We sell drives and motors to machine builders through our own web shop. To go with our 200 V three-phase amplifier we need a closed AC servo motor with a holding brake and a position encoder.

1. Output: 1.8 kW. 11.5 N m continuous at 1,500 rpm, 28.7 N m peak, 3,000 rpm maximum, bolted to a steel machine plate in air of up to 40 °C.
2. Shaft loads: 690 N across at the middle of the key and 340 N along, either way. Bearing life of 20,000 h at 1,500 rpm.
3. Brake: holds 15 N m when its 24 V supply is off, and releases at 21.6 V. It holds; the amplifier does the stopping. Wear must be checkable on the machine, and the brake replaceable with the rotor left in its bearings.
4. Position: 8,192 incremental pulses a turn, an index and three pole-position signals, as 5 V differential pairs.
5. Customers' machines are already drilled: flange 130 mm square, pilot 110 h7 and 6 mm high, four 9 mm holes on a 145 mm circle, M8 screws with 16 mm washers from behind. Shaft 22 h6, 40 mm long, tip 58 mm ahead of the mounting face, 6 x 6 mm key, M5 thread in the end.
6. Our cable sets fit MIL-DTL-5015 receptacles 24-10P (power, brake) and 20-29P (encoder), both on the same side.
7. Room: 280 mm behind the mounting face and 130 mm from the axis on the connector side; elsewhere inside the flange's square. At most 15 kg, so that one person can fit it.
8. Coolant spray and fine chips: IP65, except where the shaft comes out.
9. Motors travel singly by parcel. A knock on the shaft's end must not upset the encoder; that is the return we fear most.
10. 10,000 a year, at a middle price. The maker is a motor works with winding, casting, machining, press, moulding, painting and electronics shops, and suppliers of forgings, extrusions, powder metal, rubber and standard parts.

---

**What the ratings ask**

1. *Load cases.* Rated torque sets the heat, and peak torque sets the current and the keys. The 690 N acts 59 mm ahead of the front bearing's middle, and the bearings stand 139 mm apart. The front one carries 690 x 198 / 139 = 983 N, the rear one 293 N.

**Order along the shaft**

2. *Front bearing, rotor, rear bearing, brake, encoder.* A brake between front bearing and rotor would take the same length, but the rotor would have to come out to reach it. Behind the rear bearing it comes out rearward.

3. *Two shields screwed to the frame separately, four M6 each.* Through-bolts would be about 195 mm long, and taking off the rear shield would free the front joint too.

4. *Front bearing 6206 locates, rear 6204 slides.* The aluminium frame outgrows the steel shaft by 11e-6 x 139 x 70 K = 0.11 mm, so a wave washer of 90 N loads a sliding rear bearing. With thrust and washer together the front load is 0.56 x 983 + 1.89 x 430 = 1,363 N; (19,500 / 1,363)³ million turns is about 32,000 h at 1,500 rpm. A retainer clamps the front outer ring. Its screws come from the front, since only 1.3 mm is left between it and the winding.

**Torque within 280 mm**

5. *Permanent magnets.* The stack is 100 mm long in a 77.4 mm bore. An induction rotor, taken at half the torque for its volume, would need 200 mm; the length limit allows about 125.

6. *Twelve slots, eight poles, one coil a tooth.* Heads stay short: the resin ends 13 mm beyond the stack. Cogging repeats every 15°, so the magnets stand in three rows turned 5° from each other. The rotor is 76 mm over its glass wrap, which leaves 0.7 mm of air.

7. *52 turns of 0.85 mm wire, four coils of a phase in parallel.* With an estimated 1.75 mWb a pole, 1.5 x 4 x 1.41 x 52 x 0.00175 x 0.866 x 0.96 = 0.64 N m an ampere. That asks 18 A rated and 45 A peak, and gives about 116 V between lines at 3,000 rpm.

8. *Shaft of C45.* At the keyway's inner end, taken as an 18.5 mm circle, bending is 17 MPa and shear 23 MPa at peak torque. The brake hub's seat is weaker: the brake's 17.7 N m through the 14 mm left under its keyway gives 33 MPa of shear. Even tripled for notches, that is 99 MPa, and C45 endures about 170 MPa in torsion.

**Heat and grip in a sealed frame**

9. *No fan.* It would add length and draw in chips. Each coil carries 4.5 A, or 7.9 A/mm². Twelve coils of 65 g lose about 140 W when hot. Resin cast against the frame carries that out of the winding heads, and fins and flange pass it on.

10. *Finned 6063 extrusion.* A die-cast frame with 1° of draft would have 2.7 mm a side to turn away over 157 mm. The extrusion needs no draft. Its corners stand at 64.3 mm radius, which would clear the flange bolts' 16 mm washers by 0.2 mm, and only when these are centred. An M8 screw can sit 0.5 mm off in its hole, its washer another 0.2 mm, so beside the washers the corners may reach 72.5 - 8 - 0.7 = 63.8 mm at most. An 18 mm end mill, set on the bolt holes' middles, cuts them back there to 72.5 - 9 = 63.5 mm. The cuts are 20 mm long, which takes in the washer of a 30 mm screw as it finds its thread. The front shield is cast with the same hollows.

11. *Stator shrunk in, then potted.* The 0.1 mm fit fades near 95 °C (11e-6 x 118 x 75 K = 0.097 mm). The bonded resin must then hold: 28.7 N m at 59 mm radius is 486 N, or 0.1 MPa over the rear head's 4,400 mm² alone. The bond's strength when hot and aged is to be tested.

**A brake that can be reached**

12. *Springs close it, a coil opens it.* Six springs of 118 N press a 92 mm disc between armature and end plate: 2 x 0.3 x 708 N x 41.7 mm = 17.7 N m. With the gap worn from 0.2 to 0.35 mm it is 17.1.

13. *Sintered field core with 460 ampere-turns, hot and at 21.6 V.* At 0.35 mm plus the 0.05 mm brass shim, the gaps need about 400. The rest drives the iron.

14. *A window under the lead cover* lets a feeler reach the air gap. All brake screws are driven from the rear.

**An encoder guarded against knocks**

15. *Its own bearings and body.* A disc straight on the shaft would be shorter. But the rear bearing's seat is 0.02 mm loose against a line pitch of 0.057 mm, and a knock would shift the disc relative to its mask. Here the encoder's own bearings hold disc and mask together, and a flat spring plate lets its body follow the shaft without turning.

16. *2,048 lines, each read fourfold,* give 8,192 pulses. A dog on the encoder's hub and a flat on the shaft clock the pole tracks; slots in the spring plate trim 2° each way.

**Keeping coolant out, leads in**

17. O-rings seal shield, frame, brake housing and bracket; flat gaskets seal covers, box and receptacles; a lip seal closes the shaft's bore.

18. Phase leads rise through a bushed slot into the connector box. The brake leads cross the rear shield inside the O-rings and use the same slot; the coil plugs in under the lead cover. Earth has its own screw in bare metal. Fifteen encoder wires end in a plug on the main board.

**How the pieces are made**

- Shield, retainer, brake housing, bracket, encoder cover, encoder body and connector box: die-cast A380, with draft and machining stock where fits are cut.
- Stator and rotor sheets: stamped M400-50A, 200 each, in separate dies. These are simpler, but waste the disc from the stator's bore.
- Field core and brake hub: sintered. Armature and end plate: blanked and ground, since any bow would eat into the air gap.
- Shaft: turned, its seal track hardened, seats ground.
- End insulators and dust ring: moulded. Cover, box and power gaskets: die-cut.
- Lead cover, rating plate, balance plates, shim and spring plate: stamped. Friction disc and lead bush: pressed in moulds. Brake spacers and encoder hub: turned.
- Frame: sawn from the extrusion, bored, milled and tapped. Brake springs: coiled. Slot wedges: sawn from laminate. Both circuit boards: made in the electronics shop.
- Bought: bearings, seals, magnets, circlips, wave washer, keys, receptacles, encoder gasket, code disc, mask, emitter, plugs, screws.

**Assembly and service**

1. Wind the stator, shrink the frame over it, cast both heads.
2. Build, magnetise and balance the rotor. Press on the rear bearing, then the brake hub, with the shaft standing on an anvil: the hub needs about 0.15 x 25 MPa x 48 mm x 17.5 mm = 3.2 kN, better kept out of the front bearing.
3. Fit front bearing and retainer to the shield, press in the rotor, add circlip and lip seal.
4. Guide the frame over the rotor; screw it from the front.
5. Fit the brake housing, build the brake from the rear, close with the bracket.
6. Draw the encoder onto the shaft, trim it, fit its cover.
7. Earth and wire; fit box, lead cover and key.

To gauge wear, lift the lead cover and fold back its gasket. To change the brake, unplug its coil there, then take off encoder and bracket; the bearings stay, and so does the pressed-on brake hub unless its teeth are worn, but the encoder must be trimmed again.

**Check against the brief**

1. Output: torque and heating to be tested. The rating assumes that the machine plate takes half the heat. 3,000 rpm takes about 116 V of the amplifier's 200 V; the winding's own drop is still to be worked out.
2. Shaft loads: met by calculation, 32,000 h against 20,000 h; grease life to be tested.
3. Holding 15 N m: to be tested; it needs a friction of about 0.26 when worn. Release at 21.6 V: by calculation up to a gap of 0.35 mm, to be tested. Gauging wear: met, by a 16 x 12 mm window over the gap. Replacing with the rotor in place: met. The toothed hub is pressed onto the shaft, but with the field core out, a puller set against the shaft's end draws it off with about 3.2 kN, none of it through the bearings. A new hub warmed by 110 K grows 11e-6 x 17 x 110 = 0.02 mm, twice its press of 0.01 mm, and slides on. The closed brake has about 1° of backlash from its spline, which a vertical axis will feel.
4. Position: 8,192 pulses, index and three pole signals in six pairs are wired for, but the boards are drawn without their chips; the circuit must be designed, then tested. The mask stands 0.5 mm from the disc on paper; bearing widths and preload may leave about 0.2, to be tested.
5. Mounting: sizes met, with a 130 mm flange, 109.98 x 6 mm pilot, 9 mm holes on 145 mm, 21.99 x 40 mm shaft, tip at 58 mm, 6 mm key and M5 thread; room for the washers met by calculation. A 16 mm washer that sits 0.7 mm off its hole's middle reaches in to 63.8 mm radius; frame and front shield end at 63.5 mm there, 0.3 mm clear. That costs a milling cut at each corner of the frame, and the fit is to be tested.
6. Receptacles: types and side met. The power pins carry 46 A, ample for 18 A rated but tight against 45 A peak. That peak rests on an estimated flux and must be measured; more turns would lower it.
7. Room: met, 254.5 mm of 280 and 116 mm of 130; elsewhere nothing passes the flange's 65 mm. Mass: about 12 kg by estimate, to be weighed.
8. IP65: to be tested. The long gasket under box and lead cover spans three parts and is the likeliest leak. The MS3102A receptacles are an unsealed class and must give way to a sealed one. Bracket and cover screws enter inside the O-ring, and the retainer's screws pass through the front shield, with only thread locker round them; all need sealing washers.
9. Transit knock: to be tested. The buyer must first name a drop height, so that the blow on front bearing and spring plate can be worked out.
10. Price: not costed, nor is the shops' capacity for 10,000 a year worked out; both are due before release.

design.py (build123d, millimetres) builds the pieces and their assembly, and ends with product, the parts list, where each made piece names the folder of its shop programs. Its other words: bodies: what moves as one, the first standing still; joins: how the copies of a body hold; joints: a tree, each at 0 in the pose drawn; after: joints that move first; stops: copies that meet at the end of a range; springs: their two ends; cables: drawn only; order: each copy with the way it comes from, and how far; show: about six seconds of the product at work; stands: false if it is held, hung or bolted down; mounted: what a wall, door or bench holds; in_place: wound, tied or threaded where it sits; carries: the load of its use; yearly: how many are made in a year; spec: the ratings, loads, sizes and flows of such a product; drives: what moves each axis; tools: tool points with their payload. Part 1 of 3:

FILE: design.py
"""AC servo motor, 1.8 kW, 130 mm flange, with a spring-applied brake and an optical encoder."""

import functools
import math

from build123d import *


# ---------------------------------------------------------------- stations along the shaft, from the mounting face
AXIS_HEIGHT = 65
TIP_X = 58
FRAME_X, FRAME_L = -13, 157
HOUSING_X, HOUSING_L = FRAME_X - FRAME_L, 36
BRACKET_X, BRACKET_T = HOUSING_X - HOUSING_L, 5
GASKET_T, GASKET_GAP = 1, 0.8  # free, and squeezed
BOX_GASKET_T, BOX_GASKET_GAP = 2, 1.6  # thicker, since it spans frame, housing and bracket
COVER_X = BRACKET_X - BRACKET_T - GASKET_GAP
POWER_X, SIGNAL_X = -139, -235.5  # the two receptacles
STACK_X, SHEET_T, SHEETS = -44, 0.5, 200
STACK_L = SHEETS * SHEET_T
FRONT_BEARING_X, FRONT_BEARING = -9, (30, 62, 16)  # 6206
REAR_BEARING_X, REAR_BEARING = -149, (20, 47, 14)  # 6204
BRAKE_X = -168
ENCODER_X = -214
STOCK = 0.5  # left on castings for machining
PITCH = {2: 0.4, 2.5: 0.45, 3: 0.5, 4: 0.7, 5: 0.8, 6: 1}
CLEAR = {2: 2.4, 2.5: 2.9, 3: 3.4, 4: 4.5, 6: 6.6}
CORD, GLAND_W, GLAND_DEPTH = 1.5, 2, 1.2  # O-rings and their grooves
DOWEL, DOWEL_AT, DOWEL_SET, DOWEL_SLIP = (3, 6), (10, 61.8), 3.5, (3.1, 3)  # one clocks each joint of shield, frame, housing and bracket: pressed so deep into one part, and slipped into a hole of that size in the other
RELIEF_DEPTH, RELIEF_W = 0.3, 2.5  # undercuts at the pilot's and the shaft's shoulders, DIN 509 E


def polar(radius, angle):
    return radius * math.cos(math.radians(angle)), radius * math.sin(math.radians(angle))


def circle_of(radius, angles):
    return [polar(radius, angle) for angle in angles]


def square_of(side):
    return [(x * side / 2, y * side / 2) for x, y in ((1, 1), (-1, 1), (-1, -1), (1, -1))]


def lean(height, draft):
    return height * math.tan(math.radians(draft))


# ---------------------------------------------------------------- frame
SIDE = 130
TUBE_R, CORNER_R = 62, 64.3  # under the fins, and over the serrated corners, which are cut back beside the washers of the flange bolts
FIN_T, FIN_PITCH, FINS = 2, 6.5, 12
FIN_EDGE = 39  # of each side, at its screw
FIN_AT = [FIN_EDGE - FIN_T / 2 - k * FIN_PITCH for k in range(FINS)]
LAND_HALF, LAND_GROOVES = 41.5, ((30, 34), (36, 39.5))  # the flat top
LAND_GROOVE_DEPTH, BOSS_GROOVE_DEPTH = 10, 2.5
SERRATION_R, SERRATION_STEP = 0.5, 1.35  # radius, and degrees from one to the next
TIE_R, TIE_ANGLES = 66, (60, 150, 240, 330)  # M6 screws into both ends
TIE_HOLES = circle_of(TIE_R, TIE_ANGLES)
TIE_THREAD, TIE_DRILL = 15.5, 18.5
STATOR_D, FRONT_BORE_D, RAW_BORE_D = 118, 116, 114.6
STATOR_PIN, STATOR_NOTCH = (4, 8), (4.1, 2.3)  # under the connector box; guides the stator into the hot frame, and resin fills its play
POTTING_KEY = (2, 5, 0.8)  # a groove in the bore that the rear potting fills: from and to behind the stack, and depth
SPIGOT_L, SPIGOT_PLAY = 6, 0.04
LEAD_SLOT_X, LEAD_SLOT = -155, (22, 10)  # for the phase and brake leads
BUSH_L, BUSH_WALL, BUSH_PRESS = 6, 1, 0.2  # lines that slot
EARTH_X, EARTH_Y, EARTH_THREAD, EARTH_DRILL = POWER_X, -17.5, 6.3, 7.4  # the land is faced, and stays bare under the earth lug and the box's feet
TOP_THREAD, TOP_DRILL = 5.7, 6.5  # M3 holes in the top faces
LABEL_X, LABEL, LABEL_T = -83, (36, 27), 0.3

# ---------------------------------------------------------------- front shield: standard 130 mm servo flange
FLANGE_CORNER_D, EAR_T, FLANGE_T, BOLT_BOSS_D = 165, 8, 12, 18
BOLT_D, BOLT_HOLES = 9, circle_of(145 / 2, (45, 135, 225, 315))
WASHER_ROOM = (BOLT_BOSS_D, 20)  # hollows in the corners of shield and frame, for 16 mm washers up to 0.7 off the holes' middles: diameter, and length along the frame
PILOT_D, PILOT_H = 109.98, 6  # 110 h7
FACE_GROOVE = (51.4, 53, 1.5)  # inner and outer radius, depth
POCKET_R, POCKET_DEPTH, RIBS, RIB_T, WEB_T = (26, 46), 9, 12, 2, 6.2
POCKET_LEDGE = (34, 7)  # radius and depth of the step in their floors
SEAL = (30, 45, 7)
SEAL_X, SEAL_LIP_D = 1, 41
HUB_X, HUB_R = -24, 35.5  # round the front bearing
RETAINER_SCREW_R, RETAINER_ANGLES = 44, (30, 150, 270)
RETAINER_HOLES = circle_of(RETAINER_SCREW_R, RETAINER_ANGLES)
TIE_SINK, RETAINER_SINK = (11, 6.5), (8, 5.5)  # counterbores
FLANGE_RIM, FLANGE_WEB_T, TIE_BOSS_D = 2, 4.2, 16  # what the pockets in the flange's back leave
RETAINER_D, RETAINER_BORE, RETAINER_T = 97, 54, 5.5
RETAINER_NIP = 0.2  # the screws spring it down onto its bosses, so that it clamps a bearing of any width

# ---------------------------------------------------------------- brake housing, encoder bracket and cover
HOUSING_FLANGE_T, HOUSING_R, HOUSING_RIB_R, HOUSING_RIB_T = 4, 60.6, 63.7, 2.7
HOUSING_BOSS, HOUSING_BOSS_L = (28, FIN_EDGE), 28
HOUSING_TOP_RIBS, HOUSING_CORNER_RIB = (-32.5, -26, 25), 39  # across the top, and degrees from it
PAD_HALF = 21.5  # under the lead cover
PAD_POCKET, PAD_POCKET_END, PAD_FLOOR = ((18.8, -10.3), (12.9, -5)), -29, 58.6  # half width and front end, behind and between its screws; rear end; flat of its floor
BAY_R, NOSE_D, NOSE_L, BAY_WEB_T = 56.3, 118.8, 2, 4
BAY_PILOT_D, BAY_BOSS_W, CORE_SEAT_R = 96, 9.4, 46  # the screws' bosses are bored, and centre the field core
REAR_HUB_R, WAVE_H, WAVE_PRESS = 27.5, 2.2, 0.3  # the wave washer is drawn that much higher than it sits
WINDOW_X, WINDOW = -192, (16, 12)  # to pass the brake leads and gauge the air gap
BRAKE_SOCKET_X, BRAKE_SOCKET, BRAKE_PLUG, BRAKE_PLUG_OUT, BRAKE_PITCH = -181.5, (5.6, 8.4, 3.8), (4.25, 4, 2.6), 1, 1.25  # Molex PicoBlade, wire to wire
BRAKE_LEAD_R, SLEEVE = 52.6, (4.4, 3.4, 8)  # where these leads pass the wall in their sleeve, inside the O-rings
BAY_SCREW_R, BRACKET_ANGLES, COVER_ANGLES = 52.5, (0, 180), (50, 130, 230, 310)
BRACKET_HOLES, COVER_HOLES = circle_of(BAY_SCREW_R, BRACKET_ANGLES), circle_of(BAY_SCREW_R, COVER_ANGLES)
BAY_THREAD, BAY_DRILL = 10.5, 12.5
BRACKET_R, BRACKET_RIB_R, BRACKET_RIB_T, RECESS_D, BRACKET_BORE = 61.7, 63.4, 2.2, 119, 12.5
RIM_THREAD = (5.7, 6.5)  # depth of the bracket's M3 threads, and of their holes
FACE_RING_D = 114  # O-ring between housing and bracket
COVER_SPIGOT, PLATE_SCREW_R, PLATE_POST_H = (37.7, 40.3, 2.7), 35, 3.5
COVER_R, COVER_INNER_R, COVER_WALL, COVER_FIN_L, COVER_L, COVER_END_R = 43.6, 40.5, 2.6, 38.2, 42.7, 38
COVER_FIN_TIP, COVER_FIN_T, COVER_FIN_PITCH = 48.5, 2.8, 6.6
COVER_RIB_R, COVER_RIB_ANGLES = 46.6, (-61, -52, -43, -34, 34, 43, 52)  # from the level, on each side
COVER_EAR_D, COVER_EAR_T = 11, 5
COVER_PAD_D = 7  # pads of the bracket stand through the gasket: the ears are screwed down on metal
PEDESTAL_HALF, PEDESTAL_TOP = 19.7, 62.8
PEDESTAL_ROOM = ((16.5, 52.5), (11, 59))  # half width and height, below and between the screws

# ---------------------------------------------------------------- receptacles (MIL-DTL-5015, MS3102A), box and lead cover
POWER_SHELL = dict(flange=44.45, holes=34.93, hole=3.7, thick=2.7, front=21.5, thread=38.1, nose=35.6, bore=33, back=34.9, rear=7)  # size 24
SIGNAL_SHELL = dict(flange=38.1, holes=29.36, hole=3.2, thick=2.4, front=19, thread=31.75, nose=29, bore=26.6, back=28.6, rear=7)  # size 20
THREAD_PITCH, THREAD_TURNS, INSERT_H, CUP_L = 25.4 / 18, 10, 2, 4
POWER_PIN, SIGNAL_PIN = (3.6, 16.5), (1.6, 12.5)  # diameter, length over the insert
POWER_PINS = circle_of(8.6, range(0, 360, 60)) + [(0, 0)]
SIGNAL_PINS = circle_of(9, range(106, 458, 32)) + circle_of(4.4, range(90, 450, 72)) + [(0, 0)]
BOX_BASE, BOX_TOP, BOX_H, BOX_CORNER, BOX_WALL, BOX_SKIRT = 51, 46, 24.4, 2.5, 3, 1.2
BOX_BORE, SIGNAL_BORE = 35.7, 29.5  # the standard's cut-outs for shell sizes 24 and 20
BOX_ROOM_CORNER, BOX_PAD_D = 4, 5.4  # bare pads stand through the power gasket, and earth the receptacle's shell
BOX_FEET, BOX_FOOT_W = (27.3, 30.3), 2.8  # in its corners: they earth the box and set its gasket's squeeze
BOX_Z = SIDE / 2 + BOX_GASKET_GAP
POWER_Z, SIGNAL_Z = BOX_Z + BOX_H + GASKET_GAP, PEDESTAL_TOP + GASKET_GAP
GASKET_BORE = 39
LID_X, LID_T = (-165, -213), 1.5
LID_SCREW_X, LID_SCREW_Y = (-177, BRACKET_X - BRACKET_T / 2), (-16, 16)

# ---------------------------------------------------------------- stator and rotor
# The frame is shrunk on at 150 C, and both winding heads are then cast into it. The shrink fit fades toward 95 C; the bonded resin grows more than aluminium, so it holds the hot stator and carries its heat out.
SLOTS, STATOR_BORE, STATOR_PRESS = 12, 77.4, 0.1
TOOTH_W, SLOT_FLOOR, SLOT_TOP, SLOT_MOUTH = 10, 40.6, 51.5, 3.2
TOOTH_ANGLES = [k * 360 / SLOTS for k in range(SLOTS)]
SLOT_ANGLES = [angle + 180 / SLOTS for angle in TOOTH_ANGLES]
LINER_T, WEDGE = 0.25, (0.8, 10)
INSULATOR_T, INSULATOR_H, INSULATOR_R, INSULATOR_WALL, INSULATOR_LIP = 1.5, 9, 56, (53.8, 55.2), (39.4, SLOT_FLOOR)
COIL_R, COIL_BUILD, COIL_GAP = (41.8, 50.9), 6, 1.5  # the lane between two coils passes a winding needle of 2.2
POTTING_H, LANE, LEAD_BED_R = 13, (41.7, 52.6, 2.8), 45  # the resin in each lane, between the phases: from, to, width
LEAD_D = 3
ROTOR_D, ROTOR_SEAT, ROTOR_PRESS = 68, 32, 0.05  # the stack goes on warm
POLES, ROWS, SKEW, MAGNET_T, MAGNET_EDGE, MAGNET_ARC, MAGNET_CROWN, MAGNET_L, ROW_PITCH = 8, 3, 5, 3.6, 1.4, 40, 20, 32.5, 33.25
POLE_ANGLES = [(k + 0.5) * 360 / POLES for k in range(POLES)]
ROTOR_HOLE_D, ROTOR_HOLES, NIB = 7, circle_of(24.5, POLE_ANGLES), (2.85, 0.8)  # nibs between the poles place the magnets: width, height
ROTOR_KEY, ROTOR_KEY_DEPTH, ROTOR_NOTCH = (8, 7, 90), 4, (8.05, 19.3)  # the notch's width, and its reach from the axis
ROW_TURN = 3 * 360 / POLES - SKEW  # from one key notch to the next; each row's sheets sit on the key by another, which skews the rows
WRAP_D = 76
BALANCE_D, BALANCE_T, BALANCE_HOLE_D, BALANCE_HOLES = 75, 3, 4.5, circle_of(29, range(0, 360, 30))

# ---------------------------------------------------------------- shaft: 22 h6 with a key to DIN 6885
SHAFT_D, SHOULDER_X = 21.99, 18
SEAL_TRACK_D, SEAT_X = 29.8, -5  # the bearing passes over the seal's track without touching it
KEY, KEY_X, KEY_DEPTH, KEY_ANGLE = (6, 6, 31), 26.5, 3.5, 26
KEYWAY_W = KEY[0] - 0.02  # P9
END_THREAD, END_DRILL = 12, 15  # M5
COLLAR_D, REAR_SHOULDER_D, NECK_D, BEARING_PRESS = 37, 26, 19.6, 0.01
FRONT_CLIP, REAR_CLIP = (28.6, 1.5, 1.6), (16.2, 1, 1.1)  # groove diameter, ring, groove width: DIN 471
BRAKE_HUB_X, BRAKE_HUB_L, BRAKE_HUB_PLAY, BRAKE_SEAT_D = -186, 18, 0.1, 17
HUB_KEY, HUB_KEY_DEPTH = (5, 5, 16), 3
TAIL_D, STUB_D, STUB_L, STUB_THREAD, STUB_DRILL = 12, 8, 12, 10.5, 12.5
TAIL_FLAT, DOG_L, DOG_PLAY = 4.5, 2.5, 0.03  # in line with the keys; a dog on the encoder's hub lies on it

# ---------------------------------------------------------------- brake
# Six springs of 118 N hold 17.7 N m on two faces at a friction of 0.3, which is 1.5 times the rated torque.
# At 21.6 V and 130 C the coil gives 460 ampere-turns, and still opens the brake when wear has widened the air gap to 0.35; at 24 V, to 0.4.
CORE_R, CORE_BORE, CORE_L, COIL_GROOVE, CORE_DEPTH, CORE_NOTCH = 54.5, 31, 23, (32, 44), 17, 6
SCALLOP_W, SCALLOP_ANGLES, CORE_PLAY = 10.6, (*BRACKET_ANGLES, *COVER_ANGLES, 90), 0.2  # round the housing's bosses, and for the leads
SPRING_HOLES, SPRING_POCKET = circle_of(22, range(0, 360, 60)), 8.5
SPRING_D, SPRING_WIRE, SPRING_COILS, SPRING_FREE = 8, 1.5, 7, 21.6
AIR_GAP, ARMATURE_T, END_PLATE_T, PLATE_BORE = 0.2, 5.8, 3.8, 66  # spacers and armature are ground, and the disc is faced, to keep this gap
DISC_T, DISC_D, DISC_RELIEF, DISC_COLLAR = 4, 92, (74, 0.4), (38, 1.7)
SPACER_D, SPACER_BORE, SPACER_PLAY = 7, 4.2, 0.1
BRAKE_SCREW_R, SPACER_ANGLES = 50.5, (30, 150, 270)
CORE_SCREW_R, CORE_ANGLES, CORE_HEAD_D = 27.5, (90, 210, 330), 8  # driven from the brake's side; their heads stand in holes of the armature
SPACER_HOLES, CORE_HOLES = circle_of(BRAKE_SCREW_R, SPACER_ANGLES), circle_of(CORE_SCREW_R, CORE_ANGLES)
SHIM_T = 0.05  # of brass: keeps the armature from sticking to the core
SPACER_L, SPRING_L = AIR_GAP + SHIM_T + ARMATURE_T + DISC_T, CORE_DEPTH + AIR_GAP
SPACER_THREAD, CORE_THREAD = (12.5, 14.5), (8.2, 10.3)  # depth of thread, and of its hole
SPLINE_TEETH, SPLINE_R, SPLINE_W = 16, (13, 15), (3.2, 2)
SPLINE_PLAY, SPLINE_ROOM = 0.1, 0.2  # at each flank, and over tips and roots: the moulded disc floats on the sintered hub, centred by the flanks
HUB_LEAD_IN, SPLINE_LEAD_IN, HUB_PRESS = 0.5, 1, 0.01
SHIM_X = BRAKE_X - CORE_L - AIR_GAP
ARMATURE_X = SHIM_X - SHIM_T
DISC_X = ARMATURE_X - ARMATURE_T

# ---------------------------------------------------------------- encoder; lengths run rearward from ENCODER_X
ENCODER_BEARING, ENCODER_BEARING_AT, BOND_GAP = (12, 21, 5), 3, 0.03  # 6801, two, bonded in slip fits
BEARING_SHIM = (20.8, 18, 0.5)  # between their outer rings; a weight of 15 N presses the inner rings together while the bond sets, which preloads them
SPRING_PLATE_AT, SPRING_PLATE_T, SPRING_PLATE_R, SPRING_PLATE_H = 0.5, 0.3, 39, 60
LEAF_W, LEAF_GAP, OUTER_LEAF, INNER_LEAF = 1, 2, (32, 18), (18.5, 16)  # each pair of leaves: from the axis, and half its span
FOOT_HOLES = circle_of(INNER_LEAF[0], (90, 270))
BODY_AT, BODY_HUB_R, BODY_HUB, BODY_FACE, BODY_T, BODY_R, BODY_LIP_D = SPRING_PLATE_AT + SPRING_PLATE_T, 13.5, (1.5, 14.3), 11, 3, 30.7, 18
RING_R, RING_WALL, RING_H, RING_BOSS_D, RING_ANGLES = 29, 1.5, 13, 5.8, (30, 150, 270)
RING_HOLES = circle_of(25.3, RING_ANGLES)
TRACK_R, TRACK_ANGLE, EMITTER_D, EMITTER_LEADS = 18.5, 210, 4.7, 2.54
RETICLE_R, RETICLE_W, RETICLE_T, RETICLE_POST = (11, 27), 5, 1, (25.3, 3.4)  # a glass mask that bridges the detector, from the body's hub to a post: its radius and diameter
OPTICAL_GAP = 0.5  # from the mask's grating to the disc's lines, whose pitch is 0.057; with bearings of full width: narrower ones, and their preload, lessen it
CODE_DISC_AT, CODE_DISC, DISC_FLAT = BODY_HUB[1] + RETICLE_T + OPTICAL_GAP, (42, 10, 1), 4.2  # the flat in its bore clocks the index and pole tracks to the hub's dog
ENCODER_HUB_L = 19
BOARD_T, BOARD_BORE = 1.6, 10
DETECTOR_T = 1  # a thin board, so that its chip stays clear of the mask
BOARD_AT = BODY_FACE + RING_H
DETECTOR_R, DETECTOR_HALF, DETECTOR_HOLES = (14.5, 26.7), 50, circle_of(17.8, (TRACK_ANGLE - 40, TRACK_ANGLE + 40))
RIBBON_R, RIBBON_ANGLE, RIBBON_PITCH = 24.2, TRACK_ANGLE - 24, 1.35
EMITTER_HOLES = [tuple(a + b for a, b in zip(polar(TRACK_R, TRACK_ANGLE), polar(EMITTER_LEADS / 2, TRACK_ANGLE + turn))) for turn in (-90, 90)]
SOCKET, SOCKET_Y, SOCKET_WAYS, SOCKET_PITCH = (22, 4, 4.3), 22, 15, 1.25  # JST GH, side entry


# ================================================================ shapes that several pieces use
def half_section(*points):
    """A sketch to revolve about Z, through (radius, height) corners; a third number rounds that corner."""
    with BuildSketch(Plane.XZ) as section:
        Polygon(*[point[:2] for point in points], align=None)
        for point in points:
            if point[2:] and point[2]:
                fillet(section.vertices().sort_by_distance((*point[:2], 0))[0], point[2])
    return section.sketch


def level(height):
    return Plane.XY.offset(height)


def post(diameter, low, high, draft, corner=None):
    """A round boss or core pin, of that diameter at its free end (high), that widens toward its foot."""
    foot = diameter / 2 + lean(abs(high - low), draft)
    with BuildPart() as boss:
        revolve(half_section((0, low), (foot, low), (diameter / 2, high, corner), (0, high)), Axis.Z)
    return boss.part


def blade(length, thickness, low, high, draft):
    """A rib along X, of that thickness at its foot (low), that thins toward its free edge."""
    less = 2 * lean(abs(high - low), draft)
    with BuildPart() as rib:
        with BuildSketch(level(low)):
            Rectangle(length, thickness)
        with BuildSketch(level(high)):
            Rectangle(length - less, thickness - less)
        loft(ruled=True)
    return rib.part


def drafted(face, height, angle):
    """A face across Z, extruded by that height; its walls lean in, as true planes and cones."""
    with BuildPart() as prism:
        extrude(face, amount=abs(height), dir=(0, 0, height))
        draft(prism.faces().filter_by(Plane.XY, reverse=True), level(face.center().Z), math.copysign(angle, height))
    return prism.part


def tapped(size, thread, drill, point=True):
    """A blind tapped hole that runs down from the origin."""
    core = (size - PITCH[size]) / 2
    with BuildPart() as hole:
        revolve(half_section((0, 0), (size / 2, 0), (size / 2, -thread), (core, -thread), (core, -drill), (0, -drill - point * lean(core, 31))), Axis.Z)
    return hole.part


def bored(diameter, depth):
    """A blind drilled hole that runs down from the origin."""
    with BuildPart() as hole:
        revolve(half_section((0, 0), (diameter / 2, 0), (diameter / 2, -depth), (0, -depth - lean(diameter / 2, 20))), Axis.Z)
    return hole.part


def relief(diameter, shoulder):
    """Outline of the undercut on that diameter, down to a shoulder."""
    floor = diameter / 2 - RELIEF_DEPTH
    return [(diameter / 2, shoulder + RELIEF_W), (floor, shoulder + RELIEF_W - lean(RELIEF_DEPTH, 75)), (floor, shoulder)]


def upward(places, height):
    """Places for holes that run toward +Z."""
    return [Location((x, y, height), (180, 0, 0)) for x, y in places]


def downward(places, height):
    return [Location((x, y, height)) for x, y in places]


def from_top(places, height=SIDE / 2):
    """Places (across, along) for holes that run from a top face toward the axis."""
    return [Location((x, height, z), (-90, 0, 0)) for x, z in places]


def spigot_outline(diameter, face):
    """Outline of an O-ring spigot from its free end, before the groove; face is the height of the seat it leads to, above the end if positive."""
    way = math.copysign(1, face)
    return [(diameter / 2 - 0.5, 0), (diameter / 2, way), (diameter / 2, face)]


def gland(bore, middle):
    """Section of a groove for an O-ring that seals in that bore."""
    floor = bore / 2 - GLAND_DEPTH
    return half_section((floor, middle - GLAND_W / 2), (bore / 2, middle - GLAND_W / 2), (bore / 2, middle + GLAND_W / 2), (floor, middle + GLAND_W / 2))


def envelope(less=0.0):
    """The outline over the frame's fins, which the front shield and the brake housing follow, less an even margin."""
    low, half = FIN_AT[-1] - FIN_T / 2 + less, SIDE / 2 - less
    with BuildSketch() as outline:
        Circle(CORNER_R - less)
        Rectangle(2 * half, 2 * half, mode=Mode.INTERSECT)
        Rectangle(2 * (LAND_HALF - less), half, align=(Align.CENTER, Align.MIN))
        for turn in (90, 180, 270):
            with Locations(Rot(0, 0, turn) * Pos(low, 0)):
                Rectangle(FIN_EDGE - less - low, half, align=Align.MIN)
        fillet([corner for corner in outline.vertices() if math.hypot(corner.X, corner.Y) > CORNER_R + 1], 0.8)
    return outline.sketch


# ================================================================ frame
def frame_section():
    """The extruded section: fins on three sides, a flat land on top, serrated corners that clear the flange bolts."""
    screw_x = TIE_HOLES[0][0]

    def floor(near, far):
        over_screw = near < screw_x + 5 and far > screw_x - 5
        return SIDE / 2 - BOSS_GROOVE_DEPTH if over_screw else max(math.sqrt(TUBE_R**2 - min(abs(near), abs(far)) ** 2), SIDE / 2 - LAND_GROOVE_DEPTH)

    grooves = [(turn, b + FIN_T / 2, a - FIN_T / 2) for turn in (90, 180, 270) for a, b in zip(FIN_AT, FIN_AT[1:])]
    grooves += [(0, *sorted((side * a, side * b))) for side in (-1, 1) for a, b in LAND_GROOVES]
    corners = ((37.6, 48.9), (131.2, 141.8), (213.6, 231.8), (303.6, 321.8))  # degrees that each corner's serrations span
    with BuildSketch() as section:
        add(envelope())
        for turn, near, far in grooves:
            with Locations(Rot(0, 0, turn) * Pos(near, floor(near, far))):
                RectangleRounded(far - near, SIDE / 4, 1.2, align=Align.MIN, mode=Mode.SUBTRACT)
        tips = [v for v in section.vertices() for turn, near, far in grooves for x in (near, far) if (Vector(x, SIDE / 2).rotate(Axis.Z, turn) - Vector(v)).length < 0.01]
        fillet(tips, 0.7)
        with Locations(*[polar(CORNER_R, a + k * SERRATION_STEP) for a, b in corners for k in range(int((b - a) / SERRATION_STEP) + 1)]):
            Circle(SERRATION_R, mode=Mode.SUBTRACT)
        Circle(RAW_BORE_D / 2, mode=Mode.SUBTRACT)
    return section.sketch


STATOR_SEAT = STACK_X - FRAME_X
FRAME_BORE = [(STATOR_D / 2 + 0.4, -FRAME_L), (STATOR_D / 2, 1 - FRAME_L), (STATOR_D / 2, STATOR_SEAT), (FRONT_BORE_D / 2, STATOR_SEAT), (FRONT_BORE_D / 2, -1), (FRONT_BORE_D / 2 + 0.4, 0)]
POTTING_GROOVE = [STATOR_SEAT - STACK_L - along for along in POTTING_KEY[:2]]
DOWEL_HOLE = (DOWEL[0], DOWEL_SET + 1)
BOX_SCREWS = [(y, POWER_X + x) for x, y in square_of(POWER_SHELL["holes"])]


def make_frame():
    slot_z = LEAD_SLOT_X - FRAME_X
    with BuildPart() as frame:
        extrude(frame_section(), amount=FRAME_L, dir=(0, 0, -1))
        revolve(half_section((0, -FRAME_L), *FRAME_BORE, (0, 0)), Axis.Z, mode=Mode.SUBTRACT)
        add(post(STATOR_D + 2 * POTTING_KEY[2], *POTTING_GROOVE, 0), mode=Mode.SUBTRACT)
        with Locations(*BOLT_HOLES):
            Cylinder(WASHER_ROOM[0] / 2, 2 * WASHER_ROOM[1], mode=Mode.SUBTRACT)
        with Locations(*downward([DOWEL_AT], 0), *upward([DOWEL_AT], -FRAME_L)):
            add(bored(*DOWEL_HOLE), mode=Mode.SUBTRACT)
        with Locations(*downward(TIE_HOLES, 0), *upward(TIE_HOLES, -FRAME_L)):
            add(tapped(6, TIE_THREAD, TIE_DRILL), mode=Mode.SUBTRACT)
        with Locations(*from_top([(y, x - FRAME_X) for y, x in BOX_SCREWS])):
            add(tapped(3, TOP_THREAD, TOP_DRILL), mode=Mode.SUBTRACT)
        with Locations(*from_top([(EARTH_Y, EARTH_X - FRAME_X)])):
            add(tapped(4, EARTH_THREAD, EARTH_DRILL, point=False), mode=Mode.SUBTRACT)
        with Locations(*from_top([(0, POWER_X - FRAME_X)])):
            Hole(STATOR_PIN[0] / 2, STATOR_PIN[1])
        with BuildSketch(Plane(from_top([(0, slot_z)])[0])):
            SlotOverall(*LEAD_SLOT)
        extrude(amount=-12, mode=Mode.SUBTRACT)
    return frame.part


def bush_outline(more):
    """The lead slot's outline with an even margin; its length runs along Y."""
    with BuildSketch() as outline:
        SlotOverall(LEAD_SLOT[0] + 2 * more, LEAD_SLOT[1] + 2 * more, rotation=90)
    return outline.sketch


def make_lead_bush():
    with BuildPart() as bush:
        extrude(bush_outline(BUSH_WALL), amount=BUSH_WALL)
        extrude(bush_outline(BUSH_PRESS / 2), amount=-BUSH_L)
        extrude(bush_outline(-BUSH_WALL), amount=BUSH_L, both=True, mode=Mode.SUBTRACT)
    return bush.part


def make_rating_plate():
    with BuildPart() as plate:
        with BuildSketch():
            RectangleRounded(*LABEL, 2)
        extrude(amount=LABEL_T)
    return plate.part


# ================================================================ front shield and bearing retainer
SEAL_SEAT = SEAL_X - SEAL[2]
SHIELD_FRONT = [(SEAL[1] / 2, PILOT_H), (PILOT_D / 2 - 0.7, PILOT_H), (PILOT_D / 2, PILOT_H - 0.7), *relief(PILOT_D, 0), (FLANGE_CORNER_D / 2 + 1, 0)]
SHIELD_SEAL_BORE = [(SEAL[1] / 2 + 0.4, PILOT_H), (SEAL[1] / 2, PILOT_H - 1), (SEAL[1] / 2, SEAL_SEAT), (SEAL_LIP_D / 2, SEAL_SEAT), (SEAL_LIP_D / 2, FRONT_BEARING_X)]
SHIELD_BEARING_BORE = [(FRONT_BEARING[1] / 2 + 0.5, HUB_X), (FRONT_BEARING[1] / 2, HUB_X + 0.5), (FRONT_BEARING[1] / 2, FRONT_BEARING_X), (RETAINER_BORE / 2, FRONT_BEARING_X), (RETAINER_BORE / 2, FRONT_BEARING_X + 1), (SEAL_LIP_D / 2, FRONT_BEARING_X + 1)]
SHIELD_SPIGOT = [(r, z + FRAME_X - SPIGOT_L) for r, z in spigot_outline(FRONT_BORE_D - SPIGOT_PLAY, SPIGOT_L)] + [(FLANGE_CORNER_D / 2 - 3, FRAME_X)]


def front_pockets():
    """Twelve pockets between radial ribs; three ribs carry the bosses of the retainer's screws."""
    with BuildSketch(level(PILOT_H + STOCK)) as pockets:
        Circle(POCKET_R[1])
        Circle(POCKET_R[0], mode=Mode.SUBTRACT)
        with PolarLocations(sum(POCKET_R) / 2, RIBS):
            Rectangle(POCKET_R[1] - POCKET_R[0] + 2, RIB_T, mode=Mode.SUBTRACT)
        with Locations(*RETAINER_HOLES):
            Circle(RETAINER_SINK[0] / 2 + 2, mode=Mode.SUBTRACT)
        fillet(pockets.vertices(), 1.5)
    with BuildPart() as cores:
        for pocket in pockets.sketch.faces():
            add(drafted(pocket, -POCKET_DEPTH - STOCK, 4))
        add(post(2 * POCKET_LEDGE[0], PILOT_H - POCKET_DEPTH - 1, PILOT_H - POCKET_LEDGE[1], 10, corner=1), mode=Mode.SUBTRACT)
    return cores.part


def back_pockets():
    """Pockets between the spigot, the flange's rim and the bosses of the frame's screws and dowel."""
    mouth, corner = FRAME_X - STOCK, 1.3
    with BuildSketch() as middles:  # drawn smaller by the radius of their corners
        add(envelope(FLANGE_RIM + corner))
        Circle(FRONT_BORE_D / 2 + 1 + corner, mode=Mode.SUBTRACT)
        with PolarLocations(TIE_R, len(TIE_ANGLES), TIE_ANGLES[0]):
            Rectangle(2 * TIE_BOSS_D, TIE_BOSS_D + 2 * corner, mode=Mode.SUBTRACT)
        with Locations(DOWEL_AT):
            Rectangle(DOWEL[0] + 4 + 2 * corner, TIE_BOSS_D, mode=Mode.SUBTRACT)
    with BuildPart() as pockets:
        for middle in middles.sketch.faces().filter_by(lambda face: face.area > 5):
            add(drafted(Face(middle.outer_wire().offset_2d(corner)).moved(Pos(0, 0, mouth)), -FLANGE_WEB_T - mouth, 3))
    return pockets.part


@functools.cache
def front_shield_casting():
    top, end, hub_end, spigot_r = PILOT_H + STOCK, FRAME_X - SPIGOT_L, HUB_X - STOCK, FRONT_BORE_D / 2 + STOCK
    inner, outer, deep = FACE_GROOVE
    with BuildPart() as casting:
        with BuildSketch(level(STOCK)) as flange:
            Rectangle(SIDE, SIDE)
            Circle(FLANGE_CORNER_D / 2, mode=Mode.INTERSECT)
            fillet(flange.vertices(), 8)
        extrude(amount=-EAR_T - STOCK, taper=1.3)
        extrude(envelope().moved(Pos(0, 0, STOCK)), amount=FRAME_X - 2 * STOCK, taper=1.3)
        with Locations(*BOLT_HOLES):
            add(post(BOLT_BOSS_D, 1 - EAR_T, -FLANGE_T, 3))
        revolve(half_section((0, top), (inner - 0.1, top), (inner + 0.1, PILOT_H - deep), (outer - 0.1, PILOT_H - deep), (outer + 0.1, top), (PILOT_D / 2 + STOCK - 0.1, top), (PILOT_D / 2 + STOCK + 0.1, STOCK),
                             (spigot_r + 0.1, STOCK), (spigot_r + 0.1, FRAME_X - STOCK), (spigot_r - 0.1, end), (HUB_R + 0.2, end), (HUB_R, hub_end), (0, hub_end)), Axis.Z)
        revolve(half_section((HUB_R, hub_end), (HUB_R + 0.8, -WEB_T, 2), (POCKET_R[1], -WEB_T, 2), (POCKET_R[1] + 3, -FLANGE_WEB_T, 2), (spigot_r - 4.6, -FLANGE_WEB_T, 2), (spigot_r - 3.8, hub_end)), Axis.Z, mode=Mode.SUBTRACT)
        with Locations(*RETAINER_HOLES):
            add(post(9, -FLANGE_WEB_T, hub_end, 2))
        with PolarLocations(RETAINER_SCREW_R - 5, len(RETAINER_ANGLES), RETAINER_ANGLES[0]):
            add(blade(11, 4.4, -WEB_T, HUB_X + 1, 2))
        with PolarLocations(RETAINER_SCREW_R + 0.8, 6, 15):
            add(blade(22, 3.6, -FLANGE_WEB_T, FRAME_X - 1, 2))
        add(front_pockets(), mode=Mode.SUBTRACT)
        add(back_pockets(), mode=Mode.SUBTRACT)
        with Locations(*TIE_HOLES):  # cored leads for the holes
            add(post(TIE_SINK[0] - 1.8, STOCK, STOCK - TIE_SINK[1], 3, corner=0.8), mode=Mode.SUBTRACT)
            add(post(CLEAR[6] - 1.6, FRAME_X - STOCK, -EAR_T, 3, corner=0.8), mode=Mode.SUBTRACT)
        with Locations(*RETAINER_HOLES):
            add(post(RETAINER_SINK[0] - 1.6, top, top - RETAINER_SINK[1], 4, corner=0.8), mode=Mode.SUBTRACT)
            add(post(CLEAR[4] - 1.3, top - RETAINER_SINK[1], -WEB_T - 1, 3, corner=0.8), mode=Mode.SUBTRACT)
        with Locations(*BOLT_HOLES):
            add(post(BOLT_D - 2, -FLANGE_T, -1.5, 3, corner=0.8), mode=Mode.SUBTRACT)
            add(post(WASHER_ROOM[0], FRAME_X - STOCK, -FLANGE_T, 3), mode=Mode.SUBTRACT)
        add(post(SEAL[1] - 2 * STOCK - 0.6, top, SEAL_SEAT + STOCK, 1.5, corner=0.8), mode=Mode.SUBTRACT)
        add(post(FRONT_BEARING[1] - 2 * STOCK - 0.6, hub_end, FRONT_BEARING_X - STOCK, 1.5, corner=0.8), mode=Mode.SUBTRACT)  # the web left between these two is drilled out
    return casting.part


def make_front_shield():
    far = FLANGE_CORNER_D
    with BuildPart() as shield:
        add(front_shield_casting())
        revolve(half_section(*SHIELD_FRONT, (SHIELD_FRONT[-1][0], far), (0, far), (0, PILOT_H)), Axis.Z, mode=Mode.SUBTRACT)
        revolve(half_section((0, PILOT_H), *SHIELD_SEAL_BORE, (0, FRONT_BEARING_X)), Axis.Z, mode=Mode.SUBTRACT)
        revolve(half_section((0, HUB_X), *SHIELD_BEARING_BORE, (0, SHIELD_BEARING_BORE[-1][1])), Axis.Z, mode=Mode.SUBTRACT)
        revolve(half_section((0, HUB_X), (SHIELD_SPIGOT[0][0], HUB_X), *SHIELD_SPIGOT, (SHIELD_SPIGOT[-1][0], -far), (0, -far)), Axis.Z, mode=Mode.SUBTRACT)
        revolve(gland(FRONT_BORE_D, FRAME_X - SPIGOT_L / 2), Axis.Z, mode=Mode.SUBTRACT)
        with Locations(*BOLT_HOLES):
            Hole(BOLT_D / 2)
        with Locations(*TIE_HOLES):
            CounterBoreHole(CLEAR[6] / 2, TIE_SINK[0] / 2, TIE_SINK[1])
        with Locations(*downward(RETAINER_HOLES, PILOT_H)):
            CounterBoreHole(CLEAR[4] / 2, RETAINER_SINK[0] / 2, RETAINER_SINK[1])
        with Locations(*upward([DOWEL_AT], FRAME_X)):
            add(bored(*DOWEL_SLIP), mode=Mode.SUBTRACT)
    return shield.part


RETAINER_X = HUB_X - RETAINER_NIP
RETAINER_STEP = RETAINER_X - (FRONT_BEARING_X - FRONT_BEARING[2])  # the outer ring reaches this far into the retainer, and pilots it
RETAINER_RECESS = [(FRONT_BEARING[1] / 2 + 0.35, 0), (FRONT_BEARING[1] / 2 + 0.05, -0.3), (FRONT_BEARING[1] / 2 + 0.05, -RETAINER_STEP), (RETAINER_BORE / 2, -RETAINER_STEP), (RETAINER_BORE / 2, -RETAINER_T + 1.5)]


@functools.cache
def bearing_retainer_casting():
    with BuildPart() as casting:
        add(post(RETAINER_D, STOCK, -RETAINER_T, 2))
        add(post(RETAINER_BORE + 0.2, -RETAINER_T, -3, 4, corner=0.8), mode=Mode.SUBTRACT)
    return casting.part


def make_bearing_retainer():
    with BuildPart() as retainer:
        add(bearing_retainer_casting())
        split(bisect_by=Plane.XY, keep=Keep.BOTTOM)
        revolve(half_section((0, 0), *RETAINER_RECESS, (0, RETAINER_RECESS[-1][1])), Axis.Z, mode=Mode.SUBTRACT)
        with Locations(*RETAINER_HOLES):
            Hole(2)  # M4
    return retainer.part


# ================================================================ brake housing (rear shield)
REAR_HUB_END, CORE_SEAT, NOSE_END = REAR_BEARING_X - HOUSING_X, BRAKE_X - HOUSING_X, -HOUSING_L - NOSE_L
WAVE_SEAT = REAR_HUB_END - REAR_BEARING[2] - WAVE_H
HOUSING_WEB = CORE_SEAT + BAY_WEB_T  # front face of the wall between motor and brake
HOUSING_SPIGOT = [(r, z + SPIGOT_L) for r, z in spigot_outline(STATOR_D - SPIGOT_PLAY, -SPIGOT_L)] + [(FLANGE_CORNER_D / 2 - 3, 0)]
HOUSING_BEARING_BORE = [(REAR_BEARING[1] / 2 + 0.5, REAR_HUB_END), (REAR_BEARING[1] / 2 + 0.01, REAR_HUB_END - 0.5), (REAR_BEARING[1] / 2 + 0.01, WAVE_SEAT), (CORE_BORE / 2, WAVE_SEAT), (CORE_BORE / 2, CORE_SEAT - 1)]
HOUSING_NOSE = [(NOSE_D / 2 - 0.3, NOSE_END), (NOSE_D / 2, NOSE_END + 0.3), (NOSE_D / 2, -HOUSING_L), (CORNER_R + 6, -HOUSING_L)]
HOUSING_CORE_SEAT = [(BAY_PILOT_D / 2, NOSE_END), (BAY_PILOT_D / 2, CORE_SEAT), (CORE_BORE / 2, CORE_SEAT)]
HOUSING_RIBS = [(turn, x) for turn in (90, 180, 270) for x in FIN_AT[2:]] + [(0, x) for x in HOUSING_TOP_RIBS] + [(HOUSING_CORNER_RIB, 0)]  # side, and place across it


def pad_pocket(reach=2):
    """The pocket under the lead cover, which a slide forms."""
    with BuildSketch(level(0)) as plan:
        for half, front in PAD_POCKET:
            with Locations((0, front)):
                Rectangle(2 * half, front - PAD_POCKET_END, align=(Align.CENTER, Align.MAX))
        fillet(plan.vertices(), 2.5)
    with BuildPart() as pocket:
        with Locations(Location((0, SIDE / 2, 0), (90, 0, 0))):
            add(drafted(plan.face(), 12, 4))
            add(extrude(plan.face(), amount=reach, dir=(0, 0, -1), mode=Mode.PRIVATE))
        with BuildSketch():
            Circle(BAY_R + 2.9)
            Rectangle(SIDE, 2 * PAD_FLOOR, mode=Mode.INTERSECT)
        extrude(amount=-HOUSING_L, mode=Mode.SUBTRACT)
    return pocket.part


@functools.cache
def brake_housing_casting():
    end, floor, spigot_r, draft = NOSE_END - STOCK, CORE_SEAT + STOCK, STATOR_D / 2 + STOCK, 0.8
    back = -HOUSING_L - STOCK
    with BuildPart() as casting:
        with Locations(*[Rot(0, 0, turn) * Location((x, SIDE / 2 - 10, 0), (0, 0, 90)) for turn, x in HOUSING_RIBS]):
            add(blade(22, HOUSING_RIB_T, -1, back, draft))
        add(post(2 * (HOUSING_RIB_R - lean(-back, draft)), 0, back, draft), mode=Mode.INTERSECT)
        add(post(2 * (HOUSING_R - lean(-end, draft)), 0, end, draft))
        extrude(envelope().moved(Pos(0, 0, STOCK)), amount=-HOUSING_FLANGE_T - STOCK, taper=2)
        with BuildSketch(level(-1)):
            with Locations(*[Rot(0, 0, turn) * Pos(sum(HOUSING_BOSS) / 2 - 0.2, SIDE / 2 - 0.15) for turn in range(0, 360, 90)]):
                RectangleRounded(HOUSING_BOSS[1] - HOUSING_BOSS[0], 22, 2, align=(Align.CENTER, Align.MAX))
        extrude(amount=1 - HOUSING_BOSS_L, taper=draft)
        with BuildSketch(level(STOCK)):
            with Locations((0, SIDE / 2 + STOCK + 0.3)):
                Rectangle(2 * PAD_HALF + 0.6, 15, align=(Align.CENTER, Align.MAX))
        extrude(amount=back - STOCK, taper=draft)
        revolve(half_section((0, 0), (spigot_r + 0.1, 0), (spigot_r + 0.1, STOCK), (spigot_r - 0.1, HOUSING_WEB), (0, HOUSING_WEB)), Axis.Z)
        add(post(2 * REAR_HUB_R, HOUSING_WEB, REAR_HUB_END + STOCK, 1.5))
        with PolarLocations((REAR_HUB_R + CORE_SEAT_R) / 2 - 1, 6, 30):
            add(blade(CORE_SEAT_R - REAR_HUB_R + 2, 3.2, HOUSING_WEB, HOUSING_WEB + 5, 3))
        with Locations(*CORE_HOLES):
            add(post(8.4, HOUSING_WEB, CORE_SEAT + CORE_THREAD[1] + 3.2, 2, corner=1))
        revolve(half_section((0, end), (BAY_R, end), (BAY_R - 0.8, floor, 0.8), (CORE_SEAT_R + 0.5, floor), (CORE_SEAT_R, CORE_SEAT - STOCK), (0, CORE_SEAT - STOCK)), Axis.Z, mode=Mode.SUBTRACT)
        with BuildSketch(level(floor)):
            with Locations(*[Rot(0, 0, angle) * Pos(BAY_PILOT_D / 2 - STOCK, 0) for angle in BRACKET_ANGLES + COVER_ANGLES]):
                RectangleRounded(12, BAY_BOSS_W, 4.2, align=(Align.MIN, Align.CENTER))
        extrude(amount=end - floor, taper=1)
        with Locations(*TIE_HOLES):  # cored leads for the holes
            for mouth, tip in ((STOCK, -12), (-HOUSING_BOSS_L, -13)):
                add(post(CLEAR[6] - 1.3, mouth, tip, 1.8, corner=0.5), mode=Mode.SUBTRACT)
        add(pad_pocket(), mode=Mode.SUBTRACT)
        add(post(REAR_BEARING[1] - 2 * STOCK - 0.6, REAR_HUB_END + STOCK, WAVE_SEAT + STOCK, 1.5, corner=0.8), mode=Mode.SUBTRACT)
    return casting.part


def make_brake_housing():
    far, window_z = FLANGE_CORNER_D, WINDOW_X - HOUSING_X
    with BuildPart() as housing:
        add(brake_housing_casting())
        revolve(half_section((0, REAR_HUB_END), (HOUSING_SPIGOT[0][0], REAR_HUB_END), *HOUSING_SPIGOT, (HOUSING_SPIGOT[-1][0], far), (0, far)), Axis.Z, mode=Mode.SUBTRACT)
        revolve(gland(STATOR_D, SPIGOT_L / 2), Axis.Z, mode=Mode.SUBTRACT)
        revolve(half_section((0, REAR_HUB_END), *HOUSING_BEARING_BORE, (0, CORE_SEAT - 1)), Axis.Z, mode=Mode.SUBTRACT)
        revolve(half_section((0, NOSE_END), *HOUSING_NOSE, (HOUSING_NOSE[-1][0], -far), (0, -far)), Axis.Z, mode=Mode.SUBTRACT)
        revolve(half_section((0, HOUSING_CORE_SEAT[0][1]), *HOUSING_CORE_SEAT, (0, CORE_SEAT)), Axis.Z, mode=Mode.SUBTRACT)
        with Locations((0, SIDE / 2, 0)):
            Box(far, 10, far, align=(Align.CENTER, Align.MIN, Align.CENTER), mode=Mode.SUBTRACT)  # flush with the frame's top
        with Locations(*TIE_HOLES):
            Hole(CLEAR[6] / 2)
        with Locations(*upward(CORE_HOLES, CORE_SEAT)):
            add(tapped(4, *CORE_THREAD), mode=Mode.SUBTRACT)
        with Locations(*downward([DOWEL_AT], 0)):
            add(bored(*DOWEL_SLIP), mode=Mode.SUBTRACT)
        with Locations(*upward([DOWEL_AT], -HOUSING_L)):
            add(bored(*DOWEL_HOLE), mode=Mode.SUBTRACT)
        with Locations((0, BRAKE_LEAD_R, HOUSING_WEB - 2)):
            Cylinder(CLEAR[4] / 2, SLEEVE[2], mode=Mode.SUBTRACT)
        with Locations(*upward(BRACKET_HOLES + COVER_HOLES, NOSE_END)):
            add(tapped(4, BAY_THREAD, BAY_DRILL), mode=Mode.SUBTRACT)
        with Locations(*from_top([(y, LID_SCREW_X[0] - HOUSING_X) for y in LID_SCREW_Y])):
            add(tapped(3, TOP_THREAD, TOP_DRILL), mode=Mode.SUBTRACT)
        with BuildSketch(Plane(from_top([(0, window_z)])[0])):
            RectangleRounded(*WINDOW, 4)
        extrude(amount=-12, mode=Mode.SUBTRACT)
    return housing.part


# ================================================================ encoder bracket and cover; Z runs rearward
BRACKET_RECESS = [(RECESS_D / 2 + 0.3, 0), (RECESS_D / 2, 0.3), (RECESS_D / 2, NOSE_L), (BRACKET_BORE / 2, NOSE_L)]
FACE_GLAND_R = FACE_RING_D / 2 + CORD / 2
PLATE_HOLES = circle_of(PLATE_SCREW_R, (0, 180))
BRACKET_DOWEL = (-DOWEL_AT[0], DOWEL_AT[1])


@functools.cache
def encoder_bracket_casting():
    inner, outer, high = COVER_SPIGOT
    with BuildPart() as casting:
        with Locations(*[Rot(0, 0, -turn) * Location((-x, SIDE / 2 - 10, 0), (0, 0, 90)) for turn, x in HOUSING_RIBS]):  # the housing's ribs run on
            add(blade(22, BRACKET_RIB_T + 0.2, -STOCK, BRACKET_T, 2))
        add(post(2 * BRACKET_RIB_R, -STOCK, BRACKET_T, 2), mode=Mode.INTERSECT)
        with BuildSketch(level(-STOCK)) as outline:
            Circle(BRACKET_R + 0.1)
            Rectangle(2 * PAD_HALF, SIDE / 2 + STOCK + 0.1, align=(Align.CENTER, Align.MIN))
            fillet(outline.vertices().filter_by_position(Axis.Y, 1, SIDE / 2), 1.5)
        extrude(amount=BRACKET_T + STOCK, taper=2)
        add(post(RECESS_D - 2 * STOCK - 0.2, -STOCK, NOSE_L - STOCK, 5, corner=0.8), mode=Mode.SUBTRACT)
        with Locations(*COVER_HOLES):
            add(post(COVER_PAD_D, BRACKET_T, BRACKET_T + GASKET_GAP, 5))
        revolve(half_section((inner - 0.2, BRACKET_T), (outer, BRACKET_T), (outer - 0.2, BRACKET_T + high), (inner, BRACKET_T + high)), Axis.Z)  # pilots the cover
        with Locations(*PLATE_HOLES):  # carry the encoder's spring plate
            add(post(8, BRACKET_T, BRACKET_T + PLATE_POST_H, 4))
    return casting.part


def make_encoder_bracket():
    with BuildPart() as bracket:
        add(encoder_bracket_casting())
        split(bisect_by=Plane.XY, keep=Keep.TOP)
        revolve(half_section((0, 0), *BRACKET_RECESS, (0, NOSE_L)), Axis.Z, mode=Mode.SUBTRACT)
        Hole(BRACKET_BORE / 2)
        with BuildSketch(level(NOSE_L)):
            Circle(FACE_GLAND_R + GLAND_W / 2)
            Circle(FACE_GLAND_R - GLAND_W / 2, mode=Mode.SUBTRACT)
        extrude(amount=GLAND_DEPTH, mode=Mode.SUBTRACT)
        with Locations((0, SIDE / 2, 0)):
            Box(SIDE, 10, SIDE, align=(Align.CENTER, Align.MIN, Align.CENTER), mode=Mode.SUBTRACT)
        with Locations(*BRACKET_HOLES, *COVER_HOLES):
            Hole(CLEAR[4] / 2)
        with Locations(*PLATE_HOLES):
            Hole(1.5)  # M3
        with Locations(*upward([BRACKET_DOWEL], 0)):
            add(bored(*DOWEL_SLIP), mode=Mode.SUBTRACT)
        with Locations(*from_top([(y, BRACKET_X - LID_SCREW_X[1]) for y in LID_SCREW_Y])):
            add(tapped(3, *RIM_THREAD), mode=Mode.SUBTRACT)
    return bracket.part


SIGNAL_AT = COVER_X - SIGNAL_X

SIGNAL_SCREWS = [(x, SIGNAL_AT + z) for x, z in square_of(SIGNAL_SHELL["holes"])]
SIGNAL_THREAD, SIGNAL_DRILL = 6.8, 7.8


def lead_way():
    """The inside of the encoder cover's pedestal, at its mouth."""
    with BuildSketch() as room:
        for half, top in PEDESTAL_ROOM:
            Rectangle(2 * half, top, align=(Align.CENTER, Align.MIN))
        fillet(room.vertices().filter_by_position(Axis.Y, 1, SIDE), 2.2)
    return room.sketch


@functools.cache
def encoder_cover_casting():
    draft, floor = 0.9, COVER_L - COVER_WALL
    fins = [(turn, k * COVER_FIN_PITCH) for turn, count in ((0, 3), (180, 3), (270, 2)) for k in range(-count, count + 1)]
    with BuildPart() as casting:
        revolve(half_section((0, -STOCK), (COVER_R, -STOCK), (COVER_R - lean(COVER_FIN_L, draft), COVER_FIN_L + 0.5, 2), (COVER_END_R, COVER_L, 3), (0, COVER_L)), Axis.Z)
        with Locations(*[Rot(0, 0, turn) * Pos(COVER_FIN_TIP - 8, y) for turn, y in fins]):
            add(blade(16, COVER_FIN_T, -STOCK, COVER_FIN_L - 0.3, draft))
        with Locations(*[Rot(0, 0, turn) * Pos(COVER_RIB_R - 4, 0) for angle in COVER_RIB_ANGLES for turn in (angle, 180 - angle)]):
            add(blade(8, COVER_FIN_T, -STOCK, COVER_FIN_L - 0.3, draft))
        with BuildSketch(level(-STOCK)):
            RectangleRounded(2 * PEDESTAL_HALF, PEDESTAL_TOP + 2 * STOCK, 1.5, align=(Align.CENTER, Align.MIN))
        extrude(amount=COVER_L + STOCK, taper=draft)
        with BuildSketch(level(-STOCK)):
            with Locations(*[Rot(0, 0, angle) * Pos(BAY_SCREW_R + COVER_EAR_D / 2, 0) for angle in COVER_ANGLES]):
                SlotOverall(2 * COVER_EAR_D, COVER_EAR_D, align=(Align.MAX, Align.CENTER))
        extrude(amount=COVER_EAR_T + STOCK, taper=3)
        revolve(half_section((0, -STOCK), (COVER_INNER_R, -STOCK), (COVER_INNER_R - lean(COVER_FIN_L, 1.3), COVER_FIN_L - 0.5, 1), (COVER_END_R - 1, floor, 1), (0, floor)), Axis.Z, mode=Mode.SUBTRACT)
        extrude(lead_way().moved(Pos(0, 0, -STOCK)), amount=floor + STOCK, taper=1.3, mode=Mode.SUBTRACT)
    return casting.part


def make_encoder_cover():
    with BuildPart() as cover:
        add(encoder_cover_casting())
        split(bisect_by=Plane.XY, keep=Keep.TOP)
        with Locations((0, PEDESTAL_TOP, 0)):
            Box(SIDE, 10, SIDE, align=(Align.CENTER, Align.MIN, Align.CENTER), mode=Mode.SUBTRACT)
        with Locations(*COVER_HOLES):
            Hole(CLEAR[4] / 2)
        with Locations(*from_top([(0, SIGNAL_AT)], PEDESTAL_TOP)):
            Hole(SIGNAL_BORE / 2, 12)
        with Locations(*from_top(SIGNAL_SCREWS, PEDESTAL_TOP)):
            add(tapped(3, SIGNAL_THREAD, SIGNAL_DRILL), mode=Mode.SUBTRACT)
    return cover.part


def make_cover_gasket():
    with BuildPart() as gasket:
        with BuildSketch() as outline:
            Circle(COVER_R + 0.6)
            Rectangle(2 * PEDESTAL_HALF + 0.4, PEDESTAL_TOP, align=(Align.CENTER, Align.MIN))
            with Locations(*[Rot(0, 0, angle) * Pos(BAY_SCREW_R + COVER_EAR_D / 2 + 0.5, 0) for angle in COVER_ANGLES]):
                SlotOverall(2 * COVER_EAR_D, COVER_EAR_D + 1, align=(Align.MAX, Align.CENTER))
            Circle(COVER_INNER_R, mode=Mode.SUBTRACT)
            add(lead_way(), mode=Mode.SUBTRACT)
            with Locations(*COVER_HOLES):
                Circle(COVER_PAD_D / 2 + 0.3, mode=Mode.SUBTRACT)
        extrude(amount=GASKET_T)
    return gasket.part


# ================================================================ connector box, lead cover and receptacles; X runs along the shaft
def box_foot():
    """A rib down one inside corner of the box, which ends in a foot; its diagonal runs along X."""
    inner, outer = BOX_FEET
    roof = BOX_H - BOX_WALL + 0.5
    grow = lean(roof, 1.5)
    with BuildPart() as foot:
        for height, more in ((0, 0), (roof, grow)):
            with BuildSketch(level(height)), Locations((inner - more, 0)):
                Rectangle(outer - inner + more, BOX_FOOT_W + 2 * more, align=(Align.MIN, Align.CENTER))
        loft(ruled=True)
        extrude(foot.faces().sort_by(Axis.Z)[0], amount=BOX_GASKET_GAP, taper=5)
    return foot.part


@functools.cache
def connector_box_casting():
    draft = math.degrees(math.atan((BOX_BASE - BOX_TOP) / 2 / (BOX_H - BOX_SKIRT)))
    with BuildPart() as casting:
        with BuildSketch(level(BOX_SKIRT)):
            Rectangle(BOX_BASE, BOX_BASE)
        extrude(amount=BOX_H - BOX_SKIRT, taper=draft)
        fillet(casting.edges().filter_by(lambda edge: BOX_SKIRT + 1 < edge.center().Z < BOX_H - 1), BOX_CORNER)
        extrude(casting.faces().sort_by(Axis.Z)[0], amount=BOX_SKIRT)  # an upright band, along which the gate is trimmed
        with Locations(*square_of(POWER_SHELL["holes"])):
            add(post(BOX_PAD_D, BOX_H, BOX_H + GASKET_GAP, 5))
        with BuildSketch():
            RectangleRounded(BOX_BASE - 2 * BOX_WALL, BOX_BASE - 2 * BOX_WALL, BOX_ROOM_CORNER)
        extrude(amount=BOX_H - BOX_WALL, taper=draft - 0.5, mode=Mode.SUBTRACT)
        fillet(casting.edges().filter_by_position(Axis.Z, BOX_H - BOX_WALL - 0.1, BOX_H - BOX_WALL + 0.1), 0.8)
        with PolarLocations(0, 4, 45):
            add(box_foot())
    return casting.part


def make_connector_box():
    with BuildPart() as box:
        add(connector_box_casting())
        with Locations((0, 0, BOX_H)):
            Hole(BOX_BORE / 2, 6)
        with Locations(*square_of(POWER_SHELL["holes"])):
            Hole(CLEAR[3] / 2)
    return box.part


LID_HOLES = [(x - POWER_X, y) for x in LID_SCREW_X for y in LID_SCREW_Y]


def make_lead_cover():
    with BuildPart() as lid:
        with BuildSketch():
            RectangleRounded(LID_X[0] - LID_X[1], 2 * PAD_HALF, 2)
            with Locations(*[(x + POWER_X - sum(LID_X) / 2, y) for x, y in LID_HOLES]):
                Circle(CLEAR[3] / 2, mode=Mode.SUBTRACT)
        extrude(amount=LID_T)
    return lid.part


def make_box_gasket():
    with BuildPart() as gasket:  # one sheet under the box and the lead cover
        with BuildSketch():
            RectangleRounded(BOX_BASE, BOX_BASE, BOX_CORNER)
            RectangleRounded(POWER_X - LID_X[1] + 0.4, 2 * PAD_HALF, 2, align=(Align.MAX, Align.CENTER))
            Circle(GASKET_BORE / 2, mode=Mode.SUBTRACT)
            with Locations((EARTH_X - POWER_X, EARTH_Y)):
                Circle(4.5, mode=Mode.SUBTRACT)
            with Locations((LEAD_SLOT_X - POWER_X, 0)):
                add(bush_outline(BUSH_WALL + 0.5), mode=Mode.SUBTRACT)
            with PolarLocations(BOX_FEET[0], 4, 45):
                SlotCenterToCenter(4.6, BOX_FOOT_W + 1, mode=Mode.SUBTRACT)  # for screw and foot
            with Locations(*LID_HOLES):
                Circle(CLEAR[3] / 2, mode=Mode.SUBTRACT)
        extrude(amount=BOX_GASKET_T)
    return gasket.part
